We sell fire bowls and garden ironwork, and our customers want to cook over them.
We need a tripod swing grill: a round grate hung over the fire from a three-legged stand.

1. Volume: 3,000 a year.
2. Cooking surface at least 600 mm across, with gaps of 20 mm at most. Whatever touches food must be bare, food-safe metal that can be scrubbed.
3. The stand must straddle a fire bowl 800 mm across and 400 mm high, and be no taller than 2,000 mm.
4. The grate carries 25 kg of food spread over it without taking a permanent bend.
5. The cook changes the grate's height by hand with food on it: at least 600 mm of travel, in steps of 40 mm or less. The pull is at most 110 N with 8 kg hanging, grate included.
6. With the grate 600 mm above the ground, it spins a full turn and has at least 50 mm to swing before it meets a leg. Empty, it hangs within 3 degrees of level.
7. It packs into a car: nothing longer than 1,200 mm or wider than 800 mm. One person sets it up without tools, and can then lift the stand whole to move it.
8. The stand, without the grate and whatever it hangs by, weighs 6 kg at most.
9. It stands on grass, gravel or smooth paving, and its legs must not slide apart under load.
10. It stays outdoors for the season. It should look like traditional blacksmith's work, in black, beside our other ironwork.
11. The maker is a small metalworking firm with saws, drills, lathes, mills, presses, a brake, laser cutting, rolls and the usual welding. Nearby suppliers do casting, forging, spinning, wire and spring work, plating, coating and standard hardware.

The designer's answer:

**What the loads come to**

The grate will weigh about 3.4 kg, so with 25 kg of food and the chains some 29 kg hangs from the apex: 29 x 9.81 = 284 N. The stand adds about 66 N, so each foot carries (284 + 66) / 3 = 117 N.

The legs lean outward. On smooth paving I can't count on friction, so I size them for feet that slide freely.

**Height and stance**

The pivots sit 96 mm from the centre and the feet 685 mm, on legs 1,790 mm long from pivot to ball. That is a lean of 19.2 degrees. At the top of a 400 mm bowl the legs' inner faces are about 537 mm from the centre, against the bowl's 400.

Upward travel ends where the rim meets the converging legs, about 800 mm below the pivots. Height therefore buys travel: a stand 300 mm shorter at the same lean would lose 300 mm of it and miss the 600 mm asked.

**Legs that pack into a car**

A one-piece leg is far over 1,200 mm, so each leg divides. At the joint a foot load of 117 N, 284 mm out, bends the leg with 33 Nm. A hinge there would carry this across the 20 mm tube as a couple of about 1,660 N on its pin and latch. A spigot engaged by 110 mm carries it as 300 N, and the tubes' butted ends take the thrust.

The legs are 20 x 20 x 1.5 mm square steel tube, which can't twist on its spigot. The spigot is stock 16 x 16 x 1.5 tube: 33 Nm over a section modulus of 362 mm³ gives 92 MPa. In the 17 mm bore it has 1.0 mm of play bare and 0.84 mm once coated. A 1.2 mm leg wall would save 0.8 kg but open the bare play to 1.6 mm. I drew the heavier wall, but the mass it brings misses the brief.

A spring button latches each joint, so the stand can be lifted whole. It only has to hold a lower leg of about 9 N.

**Keeping the feet from sliding apart**

Without a tie, each foot needs a friction coefficient of 0.35, the tangent of the lean. Stops at the hub would have to resist 117 N x 589 mm = 69 Nm; 20 mm from the pivot bolt that is 3,400 N on a thin lug. A tie 310 mm below the pivots needs no more than 222 N at any leg.

I use a loop of 2 mm wire rope through an eye on each leg. It pulls taut as the legs open and goes slack as they fold. Its tension is 222 / 1.73 = 128 N. The leg is most stressed at its eye, where 117 N x 483 mm = 56 Nm on the drilled section gives about 120 MPa, against 235 for S235. The wall is too thin to tap, so each eye screws into a rivet nut.

**Raising the grate by hand**

A chain over a plain bar is the simplest lift. With friction of 0.3 and about 160 degrees of wrap, though, 8 kg would need some 180 N. A pulley brings this down. The axle carries about 168 N, and 0.3 x 168 N x 5 mm / 22.2 mm adds 11 N to the 79 N hanging: 90 N. That is low enough to do without a winch.

The chain runs from the pulley down one leg to two hooks. A link slips over the lower hook, and the grate's weight holds it at the bottom of a 39 mm throat. The slack winds round both hooks. Every second 16 mm link faces the right way, so the steps are 32 mm.

The pulley is a 32 mm drum between two pressed rosettes. On its plain tread the links lie at about 45 degrees, so each one bears. The axle sits 10.5 mm off centre toward the hook leg, which brings the falling chain within 12 mm of the middle.

The axle nut needs something solid to tighten on, and the pulley must still turn. A 35 mm spacer fits between the cheeks, which stand 35.5 mm apart before coating, and the nut clamps them onto it. The pulley's stainless sleeve is 34 mm long, so it can't be pinched, and it runs dry on the spacer with 0.4 mm of play.

**A grate that stays level and clean**

The rim is a 712 mm hoop of 20 x 3 mm stainless flat on edge. Thirty-eight 4 mm bars lie under it at 18.5 mm pitch, so the rim stands above them and keeps food from rolling off. Their ends reach 716 mm across.

With 25 kg spread out, the longest bar carries 11.6 N/m over 0.706 m, which is 0.72 Nm or 115 MPa. Annealed 304 yields at about 230, so even 300 N spread out, at 141 MPa, would leave no permanent bend in a cold grate. Over a fire it would: at 400 °C the yield is only about 100, and the bars are soft where the cross bar is welded on. They must be 5 mm thick, which brings 25 kg down to 59 MPa and adds 1.2 kg to the loads above. A 6 mm cross bar under the middle shares local loads among the bars.

Three chains of 33 links each meet in one snap hook. Each carries about 116 N.

**How the pieces are made**

- Tubes are sawn square and drilled. Only the axle spacer is faced and parted on the lathe, because a saw's scatter would use up its 0.3 mm of room between the coated cheeks.
- Bars are cut from straightened rod, and the grate's eyes are bent on a wire former.
- The hub ring and rim are rolled from stock flat with one butt weld each.
- Lugs, cheeks and rosettes repeat 6,000 to 18,000 times a year, which pays for dies. Their holes stay well in from the edges.
- Scrolls and spear feet give the smith's look. They are forged, with draft and a parting plane that leaves no undercut.
- Chain hooks are laser cut, because their arms are slender for a punch.
- Black parts are powder coated after welding, and the fits allow for the coat. The grate is 304 throughout, pickled and passivated.

Chains, snap hooks, rope, clamp, eyes, rivet nuts, snap buttons and M6 fasteners are bought. The lock nuts are all metal because they sit over a fire.

**Order of assembly**

1. Weld lugs and cheeks to the ring, and the pulley's drum, rosettes and sleeve together.
2. Weld scrolls to the upper tubes, both hooks to one of them, and feet and spigots to the lower tubes. Coat all these weldments.
3. Fit rivet nuts, eyes and snap buttons.
4. Slide the spacer into the pulley, lift both between the cheeks and tighten the axle to 10 Nm.
5. Join the leg halves and bolt them into their forks, tight enough to grip.
6. Weld and passivate the grate.
7. Spread the legs, thread and clamp the rope, lead the chain and clip on the grate.

**Check against the brief**

The model that follows lacks the seven changes asked for below. All hold up its release: rope, hooks and screw eyes for safety, height, mass, bars and chains for the brief.

- Cooking surface: met, 706 mm inside the rim with 14.5 mm gaps. Bare 304: met.
- Bowl: met, with about 137 mm to each leg. Height: met, 1,798 mm.
- 25 kg spread out: met cold by the sums above, missed over a fire until the bars are 5 mm thick, then to be load-tested hot. The screw eyes need particular attention, since the rope pulls them about 19 degrees off their axis. That puts 73 N across each, 10.5 mm out: about 250 MPa in the M4 thread's core, more than mild steel bears. They must be stouter, and the legs checked with the larger holes.
- Travel: met over a fire on the ground, 845 mm, of which 800 can be hooked; missed over a 400 mm bowl, where about 450 mm remains, of which 400 can be hooked. The stand must grow by 200 mm at the same lean, which gives 600 mm to hook there. Its scrolls must be 30 mm lower, which makes it 1,968 mm high; at 1,998, feet set 6 mm closer in would take it past 2,000. Steps: met, 32 mm.
- Hand pull: met by sum, 90 N, to be tested.
- Swing and spin at 600 mm: met, about 90 mm clear. Near the top of its travel the rim almost touches the legs, and the grate should not be spun there.
- Level: to be tested.
- Packing: met; the longest piece is about 1,020 mm, or 1,100 with lower scrolls and the added length shared between a leg's halves, and the widest 716. Setting up without tools: met. Lifting whole: the buttons hold the lower legs, but whether the forks grip well enough to keep the legs spread is to be tested.
- Mass: missed, about 6.7 kg against 6. The thicker tube wall costs 0.8 kg of that. The legs must go to a 1.2 mm wall; with their added length that leaves 6.7 - 0.8 + 0.44 = 6.34 kg, so the forged ends, with their lower scrolls, must lose 0.5 kg. That makes 5.84 kg, to be weighed, as paint and tube walls vary; the joints' play and the strength of legs, rope and eyes then have to be checked again.
- Feet: the rope keeps them from sliding apart on grass and gravel, met; smooth paving, and how far they sink into soft turf, are to be tested. The rope slides in its eyes, so the user must set the legs evenly, and only the feet's grip keeps them so. The rope must therefore be clamped fast at each eye; a leg can then spread only if both others close, which lifts the load.
- Season outdoors: missed until the grate's chains and their small snap hooks are stainless, then to be tested. Look: met, black with forged ends.

Some weak spots remain. The leg joints' 0.84 mm of play can be felt. A 25 kg pot in the middle could bend the grate for good, so heavy pots belong on the large snap hook. The lower hook lies inside the grate's edge, some 390 mm above it when the grate is 700 mm up, so the cook needs a glove. That doesn't keep an arm out of the heat: both hooks must move down and to the leg's outer side, beyond the edge of the 800 mm bowl. How the longer chain passes leg and rope, with the pull still within 110 N, has to be worked out. The zinc on the chains will suffer near flames, so the grate's three chains and their small snap hooks must be stainless.

design.py (build123d, millimetres) builds the pieces and their assembly, and ends with product, the parts list, where each made piece names the folder of its shop programs. Its other words: bodies: what moves as one, the first standing still; joins: how the copies of a body hold; joints: a tree, each at 0 in the pose drawn; after: joints that move first; holds_by: the pair that keeps a setting, or hand, or load; lifted: off the floor for this move; stops: copies that meet at the end of a range; order: each copy with the way it comes from, and how far; show: about six seconds of the product at work; comes_out: pulls right out; slack: loose by nature, but captive; slings: cloth or cord fast to two bodies; carries: the load of its use; yearly: how many are made in a year; spec: the ratings, loads, sizes and flows of such a product.

FILE: design.py
"""Tripod swing grill: a stainless grate hangs on chains from a pulley in the hub of a folding steel tripod."""
from itertools import pairwise
from math import asin, atan2, cos, degrees, hypot, pi, radians, sin, sqrt, tan

from build123d import *


# Legs. A leg's origin is its pivot; x points outward and z up along it.
LEGS = {"left": 210, "right": 330, "rear": 90}  # bearings round the hub; the left leg carries the hooks
PIVOT_R, FOOT_R, LEG_L = 96, 685, 1790  # radii of the pivots and of the feet's balls; pivot to ball
TUBE, TUBE_R = 20, 2
TUBE_WALL = 1.5
TUBE_TOP, UPPER_L, LOWER_L = 37, 965, 772  # the upper tube stands TUBE_TOP above its pivot
SPIGOT, SPIGOT_WALL, SPIGOT_R, SPIGOT_L, ENGAGE = 16, 1.5, 2, 180, 110  # stock tube; its play takes the coat and the leg's inner seam
SPIGOT_X = 0.4  # it is welded against the outer wall, where the load lays it in the upper tube too, so the seam stays flush
LEAD_IN, LEAD_ANGLE = 1, 30  # a side, on the spigot's nose
PLUG_WELD_D, PLUG_WELD_AT = 6, 45  # holes below the seam, through which the spigot is welded on two opposite faces; the welds fill them
BUTTON_AT, SPIGOT_HOLE, LATCH_HOLE = 85, 5.5, 6  # above the seam: the snap button stands out of the spigot through the upper tube's side
DRAIN_D, DRAIN_AT = 4, 18  # lets the rain out above the foot
HOOK_W, HOOK_GAP, HOOK_H = 6, 14, 42  # width of its arms, gap between them, height of their tips; the throat takes three layers of chain
HOOK_T = 5  # plate that a link of the main chain drops over
HOOK_SEATS = (-484, -634)  # along the leg: the bottoms of the two hooks, under the chain
EYE_AT = -321  # the stay's eye

# Forged ends of the legs
SHANK, SHANK_L = 16, 14  # loose inside the tubes; a cone under the collar seats and centres it in the tube's mouth
DRAFT, BACK_DRAFT = 5, 7  # on the scroll's faces: a smith flattens the fishtail and then curls it, here the bent bar is finished in a die
SCROLL_STEM, SCROLL_ARCS = 4, [(50, 48), (32, 42), (22, 90), (15, 130)]  # straight root; radii and angles of the curl
SCROLL_COLLAR = (8, 12)  # where its collar runs out in the stem: distance from the tube, side of the square
SCROLL_THICK = (14, 9, 0.15, 0.95)  # at the root, at the tip, and the shares of the length between which it changes
SCROLL_WIDE, SCROLL_RIB = (14, 32, 0.3, 1), (0.1, 0.8, 0.25, 0.6)
SCROLL_RIBS = [(0, 0), (0.2, 0), (0.25, 1), (0.6, 1), (0.65, 2), (1, 2)]  # across the back; they step down from the middle
BALL_D, NECK_FILLET = 13, 1
NECK_ROWS = [(0, 17), (3, 17), (7, 13), (12, 15), (20, 15), (25.5, 10), (29, 15)]  # depth below the tube, diameter
FOOT_RINGS, FOOT_RING_T = [(12, 21), (20, 19.5)], 7  # depth below the tube and diameter; thickness of their ellipse at the axis
COLLAR_ROWS = [(1, TUBE), (3, TUBE), (7, 9)]  # distance from the tube, side of the square; on foot and scroll
SHOULDER_ROWS = [(25, 7), (29, 17), (32, 19.5)]
SPEAR_ROWS = [SHOULDER_ROWS[-1], (48, 15), (64, 10), (78, 6.5), (88, 6)]

# Hub. Its origin is level with the pivots; x points to the left leg.
RING_D, RING_H = 112, 15
RING_T = 6  # rolled flat bar
STRIP_W, STRIP_R = 20, 2  # lugs and cheeks
STRIP_T = 4
FORK_GAP, CHEEK_GAP, CHEEK_TOP, CHEEK_BOTTOM = 20.4, 35.5, 106, 80  # four coats leave 0.08 in a fork, and its bolt draws that shut, so the leg doesn't rock
AXLE_X = 10.5  # off centre, so that the chain falls near the middle of the tripod
BOLT_HOLE = 6.4  # ISO 273 fine, for M6
SPACER_D, SPACER_WALL, SPACER_L = 10, 2, CHEEK_GAP - 0.5  # tube on the axle bolt; it slips between the welded, coated cheeks, and the nut draws them onto it
SLEEVE_D, SLEEVE_WALL, SLEEVE_BORE, SLEEVE_L = 14, 2, 10.4, 34  # stainless tube through the pulley, drilled out to run on the spacer, and shorter than it
DRUM_D, DRUM_WALL, DRUM_W = 32, 2, 23  # a slice of tube; on its plain tread the links lie at 45 degrees, and each one bears
DRUM_VENT = 3
ROSETTE_T, ROSETTE_HOLE, PETALS = 1.5, SLEEVE_D + 0.1, 18
PETAL_TIP, PETAL_NOTCH = (28, 5), (25.2, 1.5)  # corners of the rosette's outline: distance from the axis, rounding
FLUTE_AT, FLUTE_L, FLUTE_W, FLUTE_R, FLUTE_H = 20, 5.3, 1.5, 0.7, 1.1  # distance from the axis, flat top, height

# Grate. Its origin is the middle of the rim's lower edge.
GRATE_D, RIM_T, RIM_H = 712, 3, 20
BAR_D, BAR_PITCH, BAR_PAIRS, BAR_BEARING = 4, 18.5, 19, 39
OVERHANG, CHAMFER = 2, 0.5  # the bars cross the whole rim and stand out beyond it, so that they land on a hoop that is a little out of round
CROSS_BAR_D = 6  # spreads a load over the bars that hide it
SET_DOWN = 0.05  # the bars sink in where they are welded
ARCH_D, ARCH_BEND, ARCH_SLOPE, ARCH_SIDE, ARCH_FOOT = 4.5, 6, 65, 9, 8  # the hanging eyes, whose wire passes a small snap hook's gate
SLINGS = {"left": (142, -40), "right": (22, 38), "front": (262, -3)}  # bearing of an eye; angle of its chain's seat in the large snap hook

# Chains and other bought parts
MAIN_LINK = (3, 16, 12)  # DIN 5685 A: wire, pitch, outside width
GRATE_LINK = (2.5, 17, 11)  # a lighter chain to no standard, wide enough inside for the large snap hook
GRATE_LINKS, FALL_LINKS = 33, 27  # in a grate chain, and in the main chain's fall below the pulley
DROP = 514  # large snap hook to the bars
RAISE, LOWER = 175, 670  # the grate's travel: up to the legs and down to the ground
PACK_DOWN = 450  # lowered so far, it is clear of the folding legs
LINK_LEAN = 47  # of the links on the pulley
TURNS = (15, 28)  # radii of the slack chain's two turns round the hooks
SAG, TIE_IN = (-41, -18, -24), (-6, -1, 0)  # from the lower hook: where the slack crosses itself, and where it leaves the hooked link
PASS = (-6, 0, -18.2)  # from the upper hook: where the taut chain lies on its back
LARGE_SNAP, SMALL_SNAP = (50, 5, 25, 8, 8.5, 27.5), (40, 4, 20, 6, 6.6, 22)  # DIN 5299 C: length, wire, width, eye, the gate's rivet and tip
GATE_OPEN = 35  # opens the small one by 5
BUTTON_D, BUTTON_STAND, LEAF_L, LEAF_W, LEAF_T, LEAF_BEND = 5, 3, 32, 6, 0.5, 2.4  # tube snap button; it stands so far out of the spigot
LEAF_PRELOAD = 0.2  # its leaves are drawn so far into the walls that they press on
BOLT_D, BOLT_AF, BOLT_HEAD, BOLT_THREAD, PIVOT_BOLT_L, AXLE_BOLT_L = 6, 10, 4, 18, 45, 60  # ISO 4014 M6: legs and spacer bear on the plain shank
NUT_H, WASHER_D, WASHER_BORE, WASHER_T = 6, 12, 6.4, 1.6  # ISO 7042 M6, ISO 7089 M6
EYE_THREAD, EYE_WIRE, EYE_BORE, EYE_NECK, EYE_SHANK = 4, 3.5, 7, 3.5, 12  # screw eye M4
EYE_COLLAR = 7  # at the rivet nut; the eye is set upright with thread locker
RIVNUT_HOLE, RIVNUT_HEAD, RIVNUT_HEAD_T, RIVNUT_L, RIVNUT_THREAD_L = 6.2, 6.9, 0.5, 10, 4.5  # rivet nut M4; its 5.9 body enters the coated hole and swells in it
ROPE_D, CLAMP_L, CLAMP_W, CLAMP_T = 2, 20, 11, 5

LEAN = degrees(asin((FOOT_R - PIVOT_R) / LEG_L))
FOLD = LEAN + degrees(asin((PIVOT_R - TUBE) / LEG_L))  # the legs swing in until their feet lie side by side
PIVOT_Z = LEG_L * cos(radians(LEAN)) + BALL_D / 2
SEAM = TUBE_TOP - UPPER_L
FOOT_L = LEG_L + SEAM - LOWER_L  # tube's end to the ball's centre
LEAD_L = LEAD_IN / tan(radians(LEAD_ANGLE))
SPIGOT_BUTTON = SPIGOT_L - ENGAGE + BUTTON_AT  # from its welded end
SHANK_ROWS = [(-SHANK_L - 2, SHANK / 3), (-SHANK_L, SHANK - 1), (-0.5, SHANK), (0, TUBE - 2 * TUBE_WALL), *COLLAR_ROWS]
LEAF_SEAT, LEAF_FLAT = SPIGOT / 2 - SPIGOT_WALL + LEAF_PRELOAD, BUTTON_D / 2 + 2
LUG_L = PIVOT_R - sqrt((RING_D / 2) ** 2 - (FORK_GAP / 2) ** 2)  # root to hole
RING_Z = STRIP_W / 2 - RING_H  # underside of the ring
CHEEK_END = [(CHEEK_BOTTOM / 2, -STRIP_W / 2), (CHEEK_TOP / 2, (CHEEK_TOP - CHEEK_BOTTOM - STRIP_W) / 2), (CHEEK_TOP / 2, STRIP_W / 2)]  # cut at 45 degrees
CHEEK_CORNERS = CHEEK_END + [(-x, y) for x, y in CHEEK_END[::-1]]
PETAL_CORNERS = [(r * cos(a := radians(180 * k / PETALS)), r * sin(a), rounding) for k, (r, rounding) in enumerate([PETAL_TIP, PETAL_NOTCH] * PETALS)]
CHAIN_R = hypot((DRUM_D + MAIN_LINK[0] + (MAIN_LINK[2] - MAIN_LINK[0]) * sin(pi / 4)) / 2, MAIN_LINK[1] / 2)  # pitch radius of the pulley
HOOK_IN, HOOK_OUT = HOOK_GAP / 2, HOOK_GAP / 2 + HOOK_W
HOOK_X = -TUBE / 2 - HOOK_OUT
HOOK_CORNERS = [(HOOK_OUT, -HOOK_W / 2, HOOK_T / 2), (HOOK_OUT, HOOK_H, HOOK_T / 2), (HOOK_IN, HOOK_H, HOOK_T / 2), (HOOK_IN, HOOK_W / 2, HOOK_W),
                (-HOOK_IN, HOOK_W / 2, HOOK_W), (-HOOK_IN, HOOK_H, HOOK_T / 2), (-HOOK_OUT, HOOK_H, HOOK_T / 2), (-HOOK_OUT, -HOOK_W / 2, 2 * HOOK_W)]  # x, y, rounding
EYE_R = (EYE_BORE + EYE_WIRE) / 2
EYE_H = EYE_NECK + EYE_WIRE / 2 + EYE_R
RIM_R = (GRATE_D - RIM_T) / 2
ARCH_BENDS = [(ARCH_SLOPE, ARCH_SIDE), (-2 * ARCH_SLOPE, ARCH_SIDE), (ARCH_SLOPE, ARCH_FOOT)]  # each bend, and the straight after it
ARCH_H = 2 * ARCH_BEND * (1 - cos(radians(ARCH_SLOPE))) + ARCH_SIDE * sin(radians(ARCH_SLOPE))
ARCH_X = 2 * ARCH_BEND * sin(radians(ARCH_SLOPE)) + ARCH_SIDE * cos(radians(ARCH_SLOPE)) + ARCH_FOOT  # middle to the end of a foot
BAR_Y = {k: (k - 0.5) * BAR_PITCH for k in range(1, BAR_PAIRS + 1)}
BAR_L = {k: round(2 * sqrt((GRATE_D / 2 + OVERHANG) ** 2 - y**2)) for k, y in BAR_Y.items()}
CROSS_BAR_L = 2 * (BAR_Y[BAR_PAIRS] + BAR_D)
UP, DOWN = (Align.CENTER, Align.CENTER, Align.MIN), (Align.CENTER, Align.CENTER, Align.MAX)


# Legs

def square_tube(side, wall, corner, length):
    with BuildPart() as tube:
        with BuildSketch():
            RectangleRounded(side, side, corner)
            RectangleRounded(side - 2 * wall, side - 2 * wall, corner - wall, mode=Mode.SUBTRACT)
        extrude(amount=length)
    return tube.part


def make_upper_tube():
    with BuildPart() as tube:
        with Locations((0, 0, SEAM)):
            add(square_tube(TUBE, TUBE_WALL, TUBE_R, UPPER_L))
        with Locations(Plane.XZ):
            Hole(BOLT_HOLE / 2)
        with Locations(Plane((-TUBE / 2, 0, EYE_AT), z_dir=(-1, 0, 0))):
            Hole(RIVNUT_HOLE / 2, TUBE / 2)
        with Locations(Plane((SPIGOT_X, -TUBE / 2, SEAM + BUTTON_AT), z_dir=(0, -1, 0))):
            Hole(LATCH_HOLE / 2, TUBE / 2)
    return tube.part


def make_lower_tube():
    with BuildPart() as tube:
        add(square_tube(TUBE, TUBE_WALL, TUBE_R, LOWER_L))
        with Locations(Plane((-TUBE / 2, 0, LOWER_L - PLUG_WELD_AT), z_dir=(-1, 0, 0))):
            Hole(PLUG_WELD_D / 2)
        with Locations(Plane((-TUBE / 2, 0, DRAIN_AT), z_dir=(-1, 0, 0))):
            Hole(DRAIN_D / 2, TUBE / 2)
    return tube.part


def make_spigot():
    with BuildPart() as spigot:
        add(square_tube(SPIGOT, SPIGOT_WALL, SPIGOT_R, SPIGOT_L))
        for turn in range(0, 360, 90):
            split(bisect_by=Plane(Rot(0, 0, turn) * Pos(SPIGOT / 2 - LEAD_IN, 0, SPIGOT_L) * Rot(0, 90 - LEAD_ANGLE, 0)), keep=Keep.BOTTOM)
        with Locations(Plane((0, -SPIGOT / 2, SPIGOT_BUTTON), z_dir=(0, -1, 0))):
            Hole(SPIGOT_HOLE / 2, SPIGOT / 2)
    return spigot.part


def eased(share, first, last, start, end):
    return first + (last - first) * sin(pi / 2 * min(max((share - start) / (end - start), 0), 1)) ** 2


def make_scroll():
    """Parted at z = 0. Its collar sits on the tube; it leaves along y, curls outward and spreads into a ribbed fishtail."""
    slope, crown = tan(radians(DRAFT)), tan(radians(BACK_DRAFT))
    with BuildLine() as spine:
        arc = Line((0, 0), (0, SCROLL_STEM))
        for radius, angle in SCROLL_ARCS:
            arc = JernArc(arc @ 1, arc % 1, radius, -angle)
    path = spine.wire()
    with BuildPart() as scroll:
        for share in (k / 48 for k in range(49)):
            thick, wide, rib = (eased(share, *law) for law in (SCROLL_THICK, SCROLL_WIDE, SCROLL_RIB))
            ahead = path % share
            with BuildSketch(Plane(path @ share, x_dir=Vector(0, 0, 1).cross(ahead), z_dir=ahead + Vector(0, 0, slope * share))):
                back = [(thick / 2 - crown * f * wide / 2 - steps * rib, f * wide / 2) for f, steps in SCROLL_RIBS]
                Polygon(*back, (slope * wide / 2 - thick / 2, wide / 2), (-thick / 2, 0), align=None)
        loft()
        for distance, side in SHANK_ROWS[:-1] + [SCROLL_COLLAR]:
            with BuildSketch(Plane.XZ.offset(-distance)):
                Trapezoid(side, side / 2, 90 - 2 * DRAFT, align=(Align.CENTER, Align.MIN))
        loft(ruled=True)
        mirror(about=Plane.XY)
    return scroll.part


def make_foot():
    """Hangs from the tube's end at z = 0; parted at x = 0, through the corners of its squares."""
    with BuildPart() as foot:
        with BuildSketch(Plane.XZ) as neck:
            Polygon((0, 0), (0, -SHOULDER_ROWS[1][0]), *[(across / 2, -depth) for depth, across in NECK_ROWS[::-1]], align=None)
            for depth, across in FOOT_RINGS:
                with Locations((0, -depth)):
                    Ellipse(across / 2, FOOT_RING_T / 2)
            with Locations((0, -FOOT_L)):
                Circle(BALL_D / 2)
            split(bisect_by=Plane.YZ)
            fillet([v for v in neck.vertices() if v.X > 1 and COLLAR_ROWS[1][0] < -v.Y < SHOULDER_ROWS[1][0] and v.X < NECK_ROWS[0][1] / 2], NECK_FILLET)
        revolve(axis=Axis.Z)
        for rows, ruled in ((SHANK_ROWS, True), (SHOULDER_ROWS, True), (SPEAR_ROWS, False)):
            for depth, side in rows:
                with BuildSketch(Plane.XY.offset(-depth)):
                    RectangleRounded(side, side, TUBE_R, rotation=45)
            loft(ruled=ruled)
    return foot.part


def make_chain_hook():
    """A U with its bottom at the origin; the square-heeled arm is welded along the tube."""
    with BuildPart() as hook:
        with BuildSketch() as blank:
            Polygon(*[corner[:2] for corner in HOOK_CORNERS], align=None)
            for x, y, rounding in HOOK_CORNERS:
                fillet(blank.vertices().sort_by_distance((x, y))[0], rounding)
        extrude(amount=HOOK_T)
    return hook.part


# Hub

def hoop(across, thick, high):
    with BuildPart() as band:
        with BuildSketch():
            Circle(across / 2)
            Circle(across / 2 - thick, mode=Mode.SUBTRACT)
        extrude(amount=high)
    return band.part


def make_hub_ring():
    # Its butt weld is ground flush and left out
    return hoop(RING_D, RING_T, RING_H)


def make_lug():
    with BuildPart() as lug:
        with BuildSketch() as blank:
            Circle(STRIP_W / 2)
            Rectangle(LUG_L, STRIP_W, align=(Align.MAX, Align.CENTER))
            fillet(blank.vertices().group_by(Axis.X)[0], STRIP_R)
            Circle(BOLT_HOLE / 2, mode=Mode.SUBTRACT)
        extrude(amount=STRIP_T)
    return lug.part


def make_cheek():
    with BuildPart() as cheek:
        with BuildSketch() as blank:
            Polygon(*CHEEK_CORNERS, align=None)
            fillet(blank.vertices(), STRIP_R)
            with Locations((AXLE_X, 0)):
                Circle(BOLT_HOLE / 2, mode=Mode.SUBTRACT)
        extrude(amount=STRIP_T)
    return cheek.part


def make_drum():
    with BuildPart() as drum:
        add(hoop(DRUM_D, DRUM_WALL, DRUM_W))
        with Locations(Plane((DRUM_D / 2, 0, DRUM_W / 2), z_dir=(1, 0, 0))):
            Hole(DRUM_VENT / 2, 2 * DRUM_WALL)
    return drum.part


def make_rosette():
    with BuildPart() as rosette:
        with BuildSketch() as flower:
            Polygon(*[corner[:2] for corner in PETAL_CORNERS], align=None)
            for distance, rounding in (PETAL_TIP, PETAL_NOTCH):
                fillet([v for v in flower.vertices() if abs(hypot(v.X, v.Y) - distance) < 0.01], rounding)
            Circle(ROSETTE_HOLE / 2, mode=Mode.SUBTRACT)
        extrude(amount=ROSETTE_T)
        for level, mode in ((ROSETTE_T, Mode.ADD), (0, Mode.SUBTRACT)):  # a flute embossed in each petal
            with BuildSketch(Plane.XY.offset(level)):
                with PolarLocations(FLUTE_AT, PETALS):
                    RectangleRounded(FLUTE_L + 2 * FLUTE_H, FLUTE_W + 2 * FLUTE_H, FLUTE_R + FLUTE_H)
            extrude(amount=FLUTE_H, taper=45, mode=mode)
    return rosette.part


def make_sleeve():
    return hoop(SLEEVE_D, (SLEEVE_D - SLEEVE_BORE) / 2, SLEEVE_L)


def make_spacer():
    return hoop(SPACER_D, (SPACER_D - BOLT_HOLE) / 2, SPACER_L)


# Grate

def make_rim():
    # Rolled from flat bar; the butt weld is ground flush and left out
    return hoop(GRATE_D, RIM_T, RIM_H)


def make_bar(across, length):
    with BuildPart() as bar:
        Cylinder(across / 2, length, rotation=(0, -90, 0))
        chamfer(bar.edges().filter_by(GeomType.CIRCLE), CHAMFER)
    return bar.part


def make_grate_eye():
    with BuildPart() as eye:
        with BuildLine():
            wire = Line((-ARCH_X, 0), (ARCH_FOOT - ARCH_X, 0))
            for angle, run in ARCH_BENDS:
                bend = JernArc(wire @ 1, wire % 1, ARCH_BEND, angle)
                wire = PolarLine(bend @ 1, run, direction=bend % 1)
        with BuildSketch(Plane.YZ.offset(-ARCH_X)):
            Circle(ARCH_D / 2)
        sweep()
    return eye.part


# Bought parts

def hexagon(high):
    with BuildPart() as head:
        Cylinder(BOLT_AF * 0.6, high, align=UP)
        chamfer(head.edges().filter_by(GeomType.CIRCLE), BOLT_AF * 0.09)
        with BuildSketch():
            RegularPolygon(BOLT_AF / 2, 6, major_radius=False)
        extrude(amount=high, mode=Mode.INTERSECT)
    return head.part


def make_bolt(length):
    with BuildPart() as bolt:
        Cylinder(BOLT_D / 2, length, align=DOWN)
        chamfer(bolt.edges().sort_by(Axis.Z)[0], CHAMFER)
        add(hexagon(BOLT_HEAD))
    return bolt.part


def make_lock_nut():
    with BuildPart() as nut:
        add(hexagon(NUT_H))
        Hole(BOLT_D / 2)
    return nut.part


def make_washer():
    return hoop(WASHER_D, (WASHER_D - WASHER_BORE) / 2, WASHER_T)


def make_button_spring():
    """The snap button's V of spring strip, along x. It presses on two walls of the spigot."""
    leaf = [(LEAF_FLAT, LEAF_SEAT - LEAF_T / 2), (-LEAF_FLAT, LEAF_SEAT - LEAF_T / 2), (LEAF_FLAT + LEAF_T / 2 - LEAF_L, LEAF_BEND)]
    with BuildPart() as spring:
        with BuildSketch(Plane.XZ):
            with BuildLine():
                FilletPolyline(*leaf, *[(x, -z) for x, z in leaf[::-1]], radius=0.75 * LEAF_BEND)
            trace(line_width=LEAF_T)
        extrude(amount=LEAF_W / 2, both=True)
    return spring.part


def make_snap_button():
    """Riveted to one leaf of the spring."""
    with BuildPart() as button:
        with Locations((0, 0, LEAF_SEAT)):
            Cylinder(BUTTON_D / 2, SPIGOT / 2 + BUTTON_STAND - LEAF_SEAT, align=UP)
        fillet(button.edges().sort_by(Axis.Z)[-1], 0.4 * BUTTON_D)
    return button.part


def make_rivet_nut():
    # Setting it raises a bulb behind the tube's wall, which is left out
    with BuildPart() as nut:
        Cylinder(RIVNUT_HEAD / 2, RIVNUT_HEAD_T, align=UP)
        Cylinder(RIVNUT_HOLE / 2, RIVNUT_L, align=DOWN)
        Hole(EYE_THREAD / 2)
    return nut.part


def make_screw_eye():
    with BuildPart() as eye:
        Cylinder(EYE_THREAD / 2, EYE_SHANK, align=DOWN)
        Cone(EYE_COLLAR / 2, EYE_WIRE / 2 - 0.1, EYE_H - EYE_R, align=UP)
        with Locations((0, 0, EYE_H)):
            Torus(EYE_R, EYE_WIRE / 2, rotation=(90, 0, 0))
    return eye.part


def wire_loop(path, across):
    with BuildPart() as loop:
        with BuildSketch(Plane(path @ 0, z_dir=path % 0)):
            Circle(across / 2)
        sweep(path=path)
    return loop.part.solid()


def make_stay_rope():
    """A level loop about the tripod's axis, bent round the wire of each eye; it stops the legs from spreading."""
    # It is one length whose two ends overlap in the clamp, drawn endless
    with BuildSketch() as plan:
        RegularPolygon(STAY_R + 2 * STAY_BEND, 3, rotation=LEGS["rear"])
        fillet(plan.vertices(), STAY_BEND)
    return wire_loop(plan.wire(), ROPE_D)

def make_rope_clamp():
    """Simplex clamp, drawn onto the rope's ends by its stud and nut. The rope runs along x."""
    with BuildPart() as clamp:
        with BuildSketch():
            Ellipse(CLAMP_L / 2, CLAMP_W / 2)
        extrude(amount=CLAMP_T / 2, both=True)
        with BuildSketch():
            RegularPolygon(CLAMP_W / 3, 6)
        extrude(amount=CLAMP_T)
        Cylinder(CLAMP_W / 6, CLAMP_T + ROPE_D, align=UP)
        Cylinder(ROPE_D / 2, 2 * CLAMP_L, rotation=(0, 90, 0), mode=Mode.SUBTRACT)
    return clamp.part


def make_snap_hook(length, wire, wide, eye, rivet, tip):
    """A ring bears in its narrow end at the origin; the gate's side is +x."""
    small, big = (eye + wire) / 2, (wide - wire) / 2
    high = length - 1.5 * wire - big
    turn = 180 + 2 * degrees(atan2(big - small, high - eye / 2))
    with BuildPart() as hook:
        with BuildLine(Plane.XZ):
            Line((small, tip), (small, high))
            top = CenterArc((small - big, high), big, 0, turn)
            end = CenterArc((0, eye / 2), small, turn, 360 - turn)
            Line(top @ 1, end @ 0)
            Line(end @ 1, (small, rivet + wire / 2))
        with BuildSketch(Plane((small, 0, rivet + wire / 2))):
            Circle(wire / 2)
        sweep()
        with Locations(*[(small, s * wire * 0.68, z) for s in (-1, 1) for z in (rivet + wire * 0.25, tip - wire * 0.1)]):
            Box(2 * wire, wire, 2 * wire, mode=Mode.SUBTRACT)  # flats for the gate's forks
        with Locations((small - 0.83 * wire, 0, tip + 0.45 * wire)):
            Box(2 * wire, wire, 0.44 * wire, mode=Mode.SUBTRACT)  # notch for the gate's pin
        with Locations((small, 0, rivet)):
            Cylinder(0.175 * wire + 0.05, wire, rotation=(90, 0, 0), mode=Mode.SUBTRACT)
    return hook.part


def make_snap_gate(length, wire, wide, eye, rivet, tip):
    # A spring inside the bought hook shuts it
    with BuildPart() as gate:
        with Locations(((eye + wire) / 2, 0, rivet)):
            with Locations((0, 0, -wire / 2)):
                Cylinder(wire / 2, tip - rivet + 1.34 * wire, align=UP)
            Box(2 * wire, 0.4 * wire, 1.56 * wire, mode=Mode.SUBTRACT)  # fork round the rivet
            with Locations((0, 0, tip - rivet - 0.15 * wire)):
                Box(2 * wire, 0.4 * wire, 2 * wire, align=UP, mode=Mode.SUBTRACT)  # fork round the hook's end
            Cylinder(0.175 * wire, wire, rotation=(90, 0, 0))  # rivet
            with Locations((0, 0, tip - rivet + 0.45 * wire)):
                Cylinder(0.15 * wire, 0.95 * wire, rotation=(90, 0, 0))  # pin
    return gate.part


def make_chain(places, wire, pitch, width):
    with BuildSketch(Plane.XZ) as oval:
        SlotOverall(pitch + wire, width - wire, rotation=90)
    link = wire_loop(oval.sketch.wire(), wire)
    return Part([place * link for place in places])


# Where things lie

def at(place, x=0, y=0, z=0):
    return (place * Pos(x, y, z)).position


def between(a, b, across):
    """A place at a whose z points to b, and whose y lies as nearly along `across` as it can."""
    return Plane(a, x_dir=across.cross(b - a), z_dir=b - a).location


def turn_round(place, radius, start, end, lean=0):
    """Points of a turn about the z of a place, each with the way across the chain, which leans outward from z."""
    spokes = [place * Rot(0, 0, start + (end - start) * k / 36) for k in range(37)]
    return [(at(spoke, radius), Plane(spoke * Rot(0, lean, 0)).z_dir) for spoke in spokes]


def lay_chain(route, *spans):
    """Places of links along a route, each a quarter turn from the last, and its end. Spans: from hinge to hinge, in turn."""
    places, here = [], route[0][0]
    for (a, across_a), (b, across_b) in pairwise(route):
        way = (b - a).normalized()
        while (b - here).length >= (span := spans[len(places) % len(spans)] - 0.02):
            along = (here - a).dot(way)
            along += sqrt(span**2 - (here - a).length ** 2 + along**2)
            there, across = a + way * along, across_a + (across_b - across_a) * (along / (b - a).length)
            places.append(between((here + there) / 2, there, across) * Rot(0, 0, 90 * (len(places) % 2)))
            here = there
    return places, here


def hang_snap(length, wire, wide, eye, *_):
    """A snap hook's place when it is pulled along z from its narrow end, and how far along its wide end's centre lies."""
    x, z = eye / 2 + wire - wide / 2, length - wire - (wide + eye) / 2  # from centre to centre of its ends
    return Pos(0, 0, eye / 2) * Rot(0, -degrees(atan2(x, z)), 0) * Pos(0, 0, -eye / 2), eye / 2 + hypot(x, z)


def sling(bearing, seat):
    """Places of a grate chain's links, of its small snap hook and of its eye on the rim."""
    perch = BELLY * Rot(0, -seat, 0) * Pos(0, 0, (LARGE_SNAP[1] - LARGE_SNAP[2]) / 2)
    eye = GRATE * Rot(0, 0, bearing) * Pos(RIM_R, 0, RIM_H + ARCH_D / 2)
    apex = at(eye, z=ARCH_H)
    way = (apex - perch.position).normalized()
    top = perch.position - way * LARGE_SNAP[1] / 2
    bottom = apex + way * (ARCH_D / 2 + SMALL_SNAP[1] - SMALL_SNAP[2] / 2 - SMALL_REACH)
    chain, hook = between(top, bottom, Plane(perch).x_dir), between(bottom, apex, Plane(eye).y_dir)
    twist = (Plane(chain).x_dir.get_signed_angle(Plane(hook).y_dir, way) + 90) % 180 - 90
    step, turn = ((bottom - top).length - GRATE_LINK[1]) / (GRATE_LINKS - 1), 90 + twist / (GRATE_LINKS - 1)
    return [chain * Pos(0, 0, GRATE_LINK[1] / 2 + k * step) * Rot(0, 0, k * turn) for k in range(GRATE_LINKS)], hook * SMALL_TILT, eye


ACROSS, OVER = Rot(-90, 0, 0), Rot(180, 0, 0)  # z along a bolt; the other way up
HUB = Rot(0, 0, LEGS["left"]) * Pos(0, 0, PIVOT_Z)
FORK = {side: Rot(0, 0, bearing) * Pos(PIVOT_R, 0, PIVOT_Z) for side, bearing in LEGS.items()}
LEG = {side: fork * Rot(0, -LEAN, 0) for side, fork in FORK.items()}
BUTTON = {side: leg * Pos(SPIGOT_X, 0, SEAM + BUTTON_AT) * Rot(90, 0, 90) for side, leg in LEG.items()}
AXLE = HUB * Pos(AXLE_X, 0, RING_Z - STRIP_W / 2) * ACROSS
BOLTS = [(fork * ACROSS, FORK_GAP / 2 + STRIP_T) for fork in FORK.values()] + [(AXLE, CHEEK_GAP / 2 + STRIP_T)]  # place, half the grip
EYE_SEAT = Pos(-TUBE / 2, 0, EYE_AT) * Rot(0, -90, 0)
EYE_CENTRE = at(LEG["rear"] * EYE_SEAT, z=RIVNUT_HEAD_T + EYE_H)
STAY, STAY_R, STAY_BEND = Pos(0, 0, EYE_CENTRE.Z), EYE_CENTRE.Y - EYE_R, (EYE_WIRE + ROPE_D) / 2

# The main chain is one length. A link of it is dropped over the lower hook, and the grate's weight pulls that link to the bottom of the throat.
# From there it runs taut over the upper hook's back and the pulley, and falls to the snap hook. The rest is slack: it is wound round both hooks, its end link on the upper.
UPPER_SEAT, LOWER_SEAT = (LEG["left"] * Pos(HOOK_X, 0, z) * Rot(0, 90, 0) for z in HOOK_SEATS)  # x points down the leg
FLAT, FALL_TOP = Plane(UPPER_SEAT).z_dir, at(AXLE, -CHAIN_R)
WIRE, PITCH, LINK_R = *MAIN_LINK[:2], MAIN_LINK[2] / 2 - MAIN_LINK[0]
SEATED = HOOK_W / 2 + LINK_R - sqrt(LINK_R**2 - (HOOK_T / 2) ** 2)  # inside of a hooked link's end, which bears on the hook's two edges
TAUT, CHAIN_END = lay_chain([(at(LOWER_SEAT, SEATED), FLAT), (at(UPPER_SEAT, *PASS), FLAT), *turn_round(AXLE, CHAIN_R, -15, -180, LINK_LEAN),
                             *[(FALL_TOP - Vector(0, 0, links * PITCH), Vector(0, -1, 0)) for links in (FALL_LINKS - 1, FALL_LINKS + 0.5)]], PITCH)
SLACK, _ = lay_chain([*[(at(UPPER_SEAT, x), FLAT) for x in (WIRE / 2 - SEATED, 2 * PITCH)],
                      *[point for radius in TURNS for point in turn_round(LOWER_SEAT, radius, -90, 90) + turn_round(UPPER_SEAT, radius, 90, 270)],
                      *[(at(LOWER_SEAT, *point), FLAT) for point in (SAG, TIE_IN)]], PITCH - WIRE, PITCH + WIRE)
(LARGE_TILT, LARGE_REACH), (SMALL_TILT, SMALL_REACH) = hang_snap(*LARGE_SNAP), hang_snap(*SMALL_SNAP)
HANGER = Pos(CHAIN_END) * Pos(0, 0, MAIN_LINK[0] / 2) * Rot(0, 180, 0) * LARGE_TILT  # the large snap hook
BELLY = Pos(CHAIN_END) * Pos(0, 0, MAIN_LINK[0] / 2 - LARGE_REACH)  # centre of its wide end
GRATE = BELLY * Pos(0, 0, -DROP)
BARS = GRATE * Rot(0, 0, BAR_BEARING) * Pos(0, 0, SET_DOWN - BAR_D / 2)
LINKS, CLIPS, GRATE_EYES = zip(*(sling(*sizes) for sizes in SLINGS.values()))


def bar_pair(k):
    bar = make_bar(BAR_D, BAR_L[k])
    return [BARS * Pos(0, y) * bar for y in (BAR_Y[k], -BAR_Y[k])]


def copies(piece, places):
    return [place * piece for place in places]


if __name__ == "__main__":
    legs, sides = LEG.values(), (Pos(), OVER)
    assembly = Compound(children=[
        HUB * Pos(0, 0, RING_Z) * make_hub_ring(),  # Hub ring-1
        *copies(make_lug(), [fork * ACROSS * side * Pos(0, 0, FORK_GAP / 2) for fork in FORK.values() for side in sides]),  # Lug
        *copies(make_cheek(), [AXLE * Pos(-AXLE_X, 0, z) * OVER for z in (CHEEK_GAP / 2 + STRIP_T, -CHEEK_GAP / 2)]),  # Cheek
        AXLE * Pos(0, 0, -DRUM_W / 2) * make_drum(),  # Drum-1
        *copies(make_rosette(), [AXLE * side * Pos(0, 0, DRUM_W / 2) for side in sides]),  # Rosette
        AXLE * Pos(0, 0, -SLEEVE_L / 2) * make_sleeve(),  # Sleeve-1
        AXLE * Pos(0, 0, -SPACER_L / 2) * make_spacer(),  # Spacer-1
        *copies(make_bolt(PIVOT_BOLT_L), [place * Pos(0, 0, grip + WASHER_T) for place, grip in BOLTS[:3]]),  # Pivot bolt
        AXLE * Pos(0, 0, BOLTS[3][1] + WASHER_T) * make_bolt(AXLE_BOLT_L),  # Axle bolt-1
        *copies(make_washer(), [place * side * Pos(0, 0, grip) for place, grip in BOLTS for side in sides]),  # Washer
        *copies(make_lock_nut(), [place * OVER * Pos(0, 0, grip + WASHER_T) for place, grip in BOLTS]),  # Lock nut
        *copies(make_upper_tube(), legs),  # Upper tube
        *copies(make_scroll(), [leg * Pos(0, 0, TUBE_TOP) * Rot(90, 0, 0) for leg in legs]),  # Scroll
        *copies(make_rivet_nut(), [leg * EYE_SEAT for leg in legs]),  # Rivet nut
        *copies(make_screw_eye(), [leg * EYE_SEAT * Pos(0, 0, RIVNUT_HEAD_T) for leg in legs]),  # Screw eye
        *copies(make_chain_hook(), [LEG["left"] * Pos(HOOK_X, 0, z) * side * Rot(90, 0, 0) * Pos(0, 0, -HOOK_T / 2) for z, side in zip(HOOK_SEATS, sides)]),  # Chain hook
        *copies(make_lower_tube(), [leg * Pos(0, 0, SEAM - LOWER_L) for leg in legs]),  # Lower tube
        *copies(make_spigot(), [leg * Pos(SPIGOT_X, 0, SEAM + ENGAGE - SPIGOT_L) for leg in legs]),  # Spigot
        *copies(make_button_spring(), BUTTON.values()),  # Button spring
        *copies(make_snap_button(), BUTTON.values()),  # Snap button
        *copies(make_foot(), [leg * Pos(0, 0, SEAM - LOWER_L) * Rot(0, 0, 45) for leg in legs]),  # Foot
        STAY * make_stay_rope(),  # Stay rope-1
        STAY * Pos(0, -STAY_R / 2 - STAY_BEND) * Rot(90, 0, 0) * make_rope_clamp(),  # Rope clamp-1
        make_chain(SLACK + TAUT[:-FALL_LINKS], *MAIN_LINK),  # Main chain-1
        make_chain(TAUT[-FALL_LINKS:], *MAIN_LINK),  # Main chain fall-1
        HANGER * make_snap_hook(*LARGE_SNAP),  # Large snap hook-1
        HANGER * make_snap_gate(*LARGE_SNAP),  # Large snap gate-1
        make_chain(LINKS[0], *GRATE_LINK),  # Left grate chain-1
        make_chain(LINKS[1], *GRATE_LINK),  # Right grate chain-1
        make_chain(LINKS[2], *GRATE_LINK),  # Front grate chain-1
        *copies(make_snap_hook(*SMALL_SNAP), CLIPS),  # Small snap hook
        *copies(make_snap_gate(*SMALL_SNAP), CLIPS),  # Small snap gate
        GRATE * make_rim(),  # Rim-1
        *copies(make_grate_eye(), [eye * Rot(90, 90, 0) for eye in GRATE_EYES]),  # Grate eye
        BARS * Pos(0, 0, SET_DOWN - (BAR_D + CROSS_BAR_D) / 2) * Rot(0, 0, 90) * make_bar(CROSS_BAR_D, CROSS_BAR_L),  # Cross bar-1
        *bar_pair(1),  # Bar 1
        *bar_pair(2),  # Bar 2
        *bar_pair(3),  # Bar 3
        *bar_pair(4),  # Bar 4
        *bar_pair(5),  # Bar 5
        *bar_pair(6),  # Bar 6
        *bar_pair(7),  # Bar 7
        *bar_pair(8),  # Bar 8
        *bar_pair(9),  # Bar 9
        *bar_pair(10),  # Bar 10
        *bar_pair(11),  # Bar 11
        *bar_pair(12),  # Bar 12
        *bar_pair(13),  # Bar 13
        *bar_pair(14),  # Bar 14
        *bar_pair(15),  # Bar 15
        *bar_pair(16),  # Bar 16
        *bar_pair(17),  # Bar 17
        *bar_pair(18),  # Bar 18
        *bar_pair(19),  # Bar 19
    ])


def made(material, finish, *names):
    return {name: {"folder": name.lower().replace(" ", "_"), "material": material, "finish": finish} for name in names}


def bought(what, *names, **more):
    return {name: {"bought": what, "material": "mild steel", "finish": "zinc steel", **more} for name in names}


def thread(male, d, pitch, start, end):
    return [{"male": male, "d": d, "pitch": pitch, "from": [0, 0, start], "to": [0, 0, end]}]


def put(*names, way=None, travel=30):
    return {"put": names} if way is None else {"put": names, "from": way, "travel": travel}


def bolting(bolt, n):
    """Steps that fit the n-th bolt with its washers and nut. A leg's nut is tightened until the fork grips; the axle's onto the spacer, with 10 Nm."""
    way = Plane(BOLTS[n - 1][0]).z_dir
    return [put(f"Washer-{2 * n - 1}", way=way), put(bolt, way=way, travel=60), put(f"Washer-{2 * n}", way=-way), put(f"Lock nut-{n}", way=-way)]


def haul(down):
    """The chain pays out so far, and turns the pulley with it."""
    return {"lift": down, "pulley": -degrees(down / CHAIN_R)}


ABOVE, BELOW, AXIAL = [0, 0, 1], [0, 0, -1], Plane(AXLE).z_dir
SIDES = list(enumerate(LEGS, 1))
BAR_COPIES = [f"Bar {k}-{n}" for k in BAR_L for n in (1, 2)]
GRATE_CHAINS = [f"{side.title()} grate chain" for side in SLINGS]
SNAP_BUTTON = "tube snap button (spring clip) 5 mm, single, for 16 mm tube"
GATES = [("Large snap gate-1", HANGER, LARGE_SNAP)] + [(f"Small snap gate-{n}", clip, SMALL_SNAP) for n, clip in enumerate(CLIPS, 1)]

order = [put("Hub ring-1"), put("Cheek-1", "Cheek-2", way=BELOW), *[put(f"Lug-{2 * n - 1}", f"Lug-{2 * n}", way=Plane(FORK[side]).x_dir) for n, side in SIDES],
         {"group": "pulley", "steps": [put("Drum-1"), put("Rosette-1", way=AXIAL), put("Rosette-2", way=-AXIAL), put("Sleeve-1", way=AXIAL, travel=45)]},
         {"group": "pulley on its spacer", "steps": [put("@pulley"), put("Spacer-1", way=AXIAL, travel=45)]},
         put("@pulley on its spacer", way=BELOW, travel=60), *bolting("Axle bolt-1", 4)]
for n, side in SIDES:
    out, up, pressed = Plane(LEG[side]).x_dir, Plane(LEG[side]).z_dir, -Plane(BUTTON[side]).z_dir
    hooks = [put("Chain hook-1", "Chain hook-2", way=-out)] if side == "left" else []
    upper = [put(f"Upper tube-{n}"), put(f"Scroll-{n}", way=up), *hooks, put(f"Rivet nut-{n}", way=-out), put(f"Screw eye-{n}", way=-out)]
    lower = [put(f"Lower tube-{n}"), put(f"Foot-{n}", way=-up), put(f"Spigot-{n}", way=up, travel=SPIGOT_L),
             {"put": [f"Button spring-{n}", f"Snap button-{n}"], "path": [pressed * (BUTTON_STAND + SPIGOT_WALL), up * 60]}]
    plug = put(f"@{side} upper leg", way=up, travel=ENGAGE + 10) | {"aside": {f"Snap button-{n}": pressed * BUTTON_STAND}}
    order += [{"group": f"{side} leg", "steps": [*lower, {"group": f"{side} upper leg", "steps": upper}, plug]}, put(f"@{side} leg", way=out, travel=60), *bolting(f"Pivot bolt-{n}", n)]
# The snap hooks' gates are pressed open to take the chains and the grate's eyes; the steps leave them shut
order += [{"put": ["Stay rope-1"], "in_place": "threaded"}, {"put": ["Rope clamp-1"], "along": "Stay rope-1"},
          {"put": ["Main chain-1", "Main chain fall-1"], "in_place": "wound"}, put("Large snap hook-1", "Large snap gate-1", way=BELOW),
          *[{"put": [f"{chain}-1"], "in_place": "threaded"} for chain in GRATE_CHAINS], *[put(f"Small snap hook-{n}", f"Small snap gate-{n}", way=BELOW) for n in (1, 2, 3)],
          {"group": "grate", "steps": [put("Rim-1"), put(*BAR_COPIES, way=BELOW), put("Cross bar-1", way=BELOW), put("Grate eye-1", "Grate eye-2", "Grate eye-3", way=ABOVE)]},
          put("@grate", way=BELOW)]

product = {
    "name": "Tripod swing grill",
    "yearly": 3000,
    "pieces": {
        **made("mild steel S235", "black paint", "Hub ring", "Lug", "Cheek", "Drum", "Upper tube", "Lower tube", "Spigot", "Scroll", "Foot", "Chain hook"),  # the paint is a powder coat
        **made("steel DC01", "black paint", "Rosette"),
        **made("stainless steel 304", "black paint", "Sleeve"),
        **made("mild steel S235", "zinc steel", "Spacer"),
        **made("stainless steel 304", "stainless steel", "Rim", "Grate eye", "Cross bar", *(f"Bar {k}" for k in BAR_L)),  # the bars are drawn wire, soft only at their welds
        **bought(f"hexagon bolt ISO 4014 M6 x {PIVOT_BOLT_L}, 8.8, zinc-plated", "Pivot bolt", material="bolt steel", threads=thread(True, BOLT_D, 1, -PIVOT_BOLT_L, BOLT_THREAD - PIVOT_BOLT_L)),
        **bought(f"hexagon bolt ISO 4014 M6 x {AXLE_BOLT_L}, 8.8, zinc-plated", "Axle bolt", material="bolt steel", threads=thread(True, BOLT_D, 1, -AXLE_BOLT_L, BOLT_THREAD - AXLE_BOLT_L)),
        **bought(SNAP_BUTTON, "Button spring", material="spring steel", flexible=True),
        **bought(SNAP_BUTTON, "Snap button"),
        "Washer": {"bought": "ISO7089 M6"},
        **bought("all-metal lock nut ISO 7042 M6", "Lock nut", threads=thread(False, BOLT_D, 1, 0, NUT_H)),
        **bought("M4 rivet nut with a small head, zinc steel", "Rivet nut", threads=thread(False, EYE_THREAD, 0.7, RIVNUT_THREAD_L - RIVNUT_L, -RIVNUT_L)),
        **bought("M4 screw eye, closed, with a collar, zinc steel", "Screw eye", threads=thread(True, EYE_THREAD, 0.7, -EYE_SHANK, 0)),
        **bought("galvanised wire rope 2 mm, 7 x 7", "Stay rope", material="steel wire rope", flexible=True),
        **bought("simplex wire rope clamp 2 mm, zinc-plated", "Rope clamp"),
        **bought(f"welded link chain DIN 5685 A 3 x 16, {len(SLACK + TAUT)} links, 55 kg, zinc-plated", "Main chain", "Main chain fall"),  # one chain in all: its standing part and its moving fall
        **bought(f"welded link chain 2.5 x 17, {GRATE_LINKS} links, 40 kg, zinc-plated", *GRATE_CHAINS),
        **bought("snap hook DIN 5299 C 50 x 5, zinc steel, 100 kg", "Large snap hook", "Large snap gate"),
        **bought("snap hook DIN 5299 C 40 x 4, zinc steel, 45 kg", "Small snap hook", "Small snap gate"),
    },
    "bodies": {
        "hub": ["Hub ring-1"],
        "pulley": ["Drum-1", "Rosette-1", "Rosette-2", "Sleeve-1"],
        **{f"{side} leg": [f"{name}-{n}" for name in ("Upper tube", "Scroll", "Rivet nut", "Screw eye")] + ["Chain hook-1", "Chain hook-2"] * (side == "left") for n, side in SIDES},
        **{f"{side} lower leg": [f"{name}-{n}" for name in ("Lower tube", "Spigot", "Foot", "Button spring")] for n, side in SIDES},
        **{f"{side} button": [f"Snap button-{n}"] for n, side in SIDES},
        "fall": ["Main chain fall-1"],
        # The grate's chains and snap hooks are loose in each other; its weight keeps them taut, so they move as one
        "grate": ["Large snap hook-1", "Rim-1", "Cross bar-1", *BAR_COPIES, *(f"{chain}-1" for chain in GRATE_CHAINS),
                  *(f"{name}-{n}" for name in ("Grate eye", "Small snap hook") for n in (1, 2, 3))],
        **{gate: [gate] for gate, *_ in GATES},
    },
    "joins": [
        *[[f"Lug-{n}", "Hub ring-1", "weld"] for n in range(1, 7)],  # MIG on the black steel
        *[[f"{a}-{n}", b, "weld"] for a, b in (("Cheek", "Hub ring-1"), ("Rosette", "Drum-1"), ("Rosette", "Sleeve-1"), ("Chain hook", "Upper tube-1")) for n in (1, 2)],
        *[[f"{a}-{n}", f"{b}-{n}", "weld"] for a, b in (("Scroll", "Upper tube"), ("Foot", "Lower tube"), ("Spigot", "Lower tube")) for n in (1, 2, 3)],
        *[[bar, other, "weld"] for bar in BAR_COPIES for other in ("Rim-1", "Cross bar-1")],  # resistance welds, in a jig that holds the rim round and spaces the bars by a comb
        *[[f"Grate eye-{n}", "Rim-1", "weld"] for n in (1, 2, 3)],  # TIG
        *[[f"Button spring-{n}", f"Spigot-{n}", "clamp"] for n in (1, 2, 3)],
        *[[f"Rivet nut-{n}", f"Upper tube-{n}", "crimp"] for n in (1, 2, 3)],
        *[[f"Small snap hook-{n}", f"Grate eye-{n}", "linked"] for n in (1, 2, 3)],
        *[[f"{chain}-1", hook, "linked"] for n, chain in enumerate(GRATE_CHAINS, 1) for hook in ("Large snap hook-1", f"Small snap hook-{n}")],
        *[["Main chain-1", f"Chain hook-{n}", "linked"] for n in (1, 2)],
        ["Main chain fall-1", "Large snap hook-1", "linked"],
        ["Rope clamp-1", "Stay rope-1", "clamp"],
        *[["Stay rope-1", f"Screw eye-{n}", "linked"] for n in (1, 2, 3)],
    ],

    "joints": [
        {"name": "pulley", "type": "hinge", "on": "hub", "moves": "pulley", "at": AXLE.position, "axis": AXIAL},
        # A hand unhooks the chain, hauls it 1:1 and hooks another link; the slack is drawn wound for the one height only
        {"name": "lift", "type": "cord", "on": "hub", "moves": "fall", "at": FALL_TOP, "axis": BELOW, "range": [-RAISE, LOWER], "holds_by": ["Main chain-1", "Chain hook-2"]},
        {"name": "swing", "type": "ball", "on": "fall", "moves": "grate", "at": FALL_TOP, "axis": ABOVE, "slack": True},
        # With its button pressed, a lower leg is free after ENGAGE; the rest of the range takes it clear of the grate
        *[{"name": f"{side} plug", "type": "slide", "on": f"{side} leg", "moves": f"{side} lower leg", "at": at(LEG[side], z=SEAM), "axis": -Plane(LEG[side]).z_dir, "range": [0, LOWER_L],
           "comes_out": True, "lifted": True, "holds_by": [f"Snap button-{n}", f"Upper tube-{n}"], "after": {f"{side} button": BUTTON_STAND}} for n, side in SIDES],
        *[{"name": f"{side} button", "type": "slide", "on": f"{side} lower leg", "moves": f"{side} button", "at": place.position, "axis": -Plane(place).z_dir, "range": [0, BUTTON_STAND]}
          for side, place in BUTTON.items()],
        # To pack it, the grate is let down and the lower legs are drawn out. Whole legs fold too once the grate is unclipped, which is left out
        *[{"name": f"{side} fold", "type": "hinge", "on": "hub", "moves": f"{side} leg", "at": FORK[side].position, "axis": Plane(FORK[side]).y_dir, "range": [0, FOLD],
           "lifted": True, "holds_by": [f"Lug-{2 * n}", f"Upper tube-{n}"], "after": {"lift": PACK_DOWN, f"{side} button": BUTTON_STAND, f"{side} plug": LOWER_L}} for n, side in SIDES],
        *[{"name": gate, "type": "hinge", "on": "grate", "moves": gate, "at": at(place, (eye + wire) / 2, 0, rivet), "axis": -Plane(place).y_dir, "range": [0, GATE_OPEN]}
          for gate, place, (_, wire, _, eye, rivet, _) in GATES],
    ],
    # The rope slides in the eyes, so it stops the three legs together; the feet's grip on the ground keeps their shares even
    "stops": [{"joint": f"{side} fold", "at": 0, "between": [f"Screw eye-{n}", "Stay rope-1"]} for n, side in SIDES],
    # Chain and rope only pull, and go slack as any leg folds
    "slings": [["Main chain-1", "left leg", "hub"], ["Main chain fall-1", "hub", "grate"], ["Stay rope-1", "left leg", "right leg"]],
    "order": order,
    "show": [{"move": haul(380), "seconds": 1.5}, {"move": {"swing.turn": 90, "swing.tilt": 6}, "seconds": 1}, {"move": {"swing.turn": -60, "swing.tilt": -6}, "seconds": 1.3},
             {"move": {"swing.turn": 0, "swing.tilt": 0}, "seconds": 0.8}, {"move": haul(-100), "seconds": 1.8}],
    "carries": [{"on": BAR_COPIES, "newtons": 300}],  # food spread over the grate; a kettle hangs from the large snap hook
    "spec": {"size": [None, None, 1800]},
}
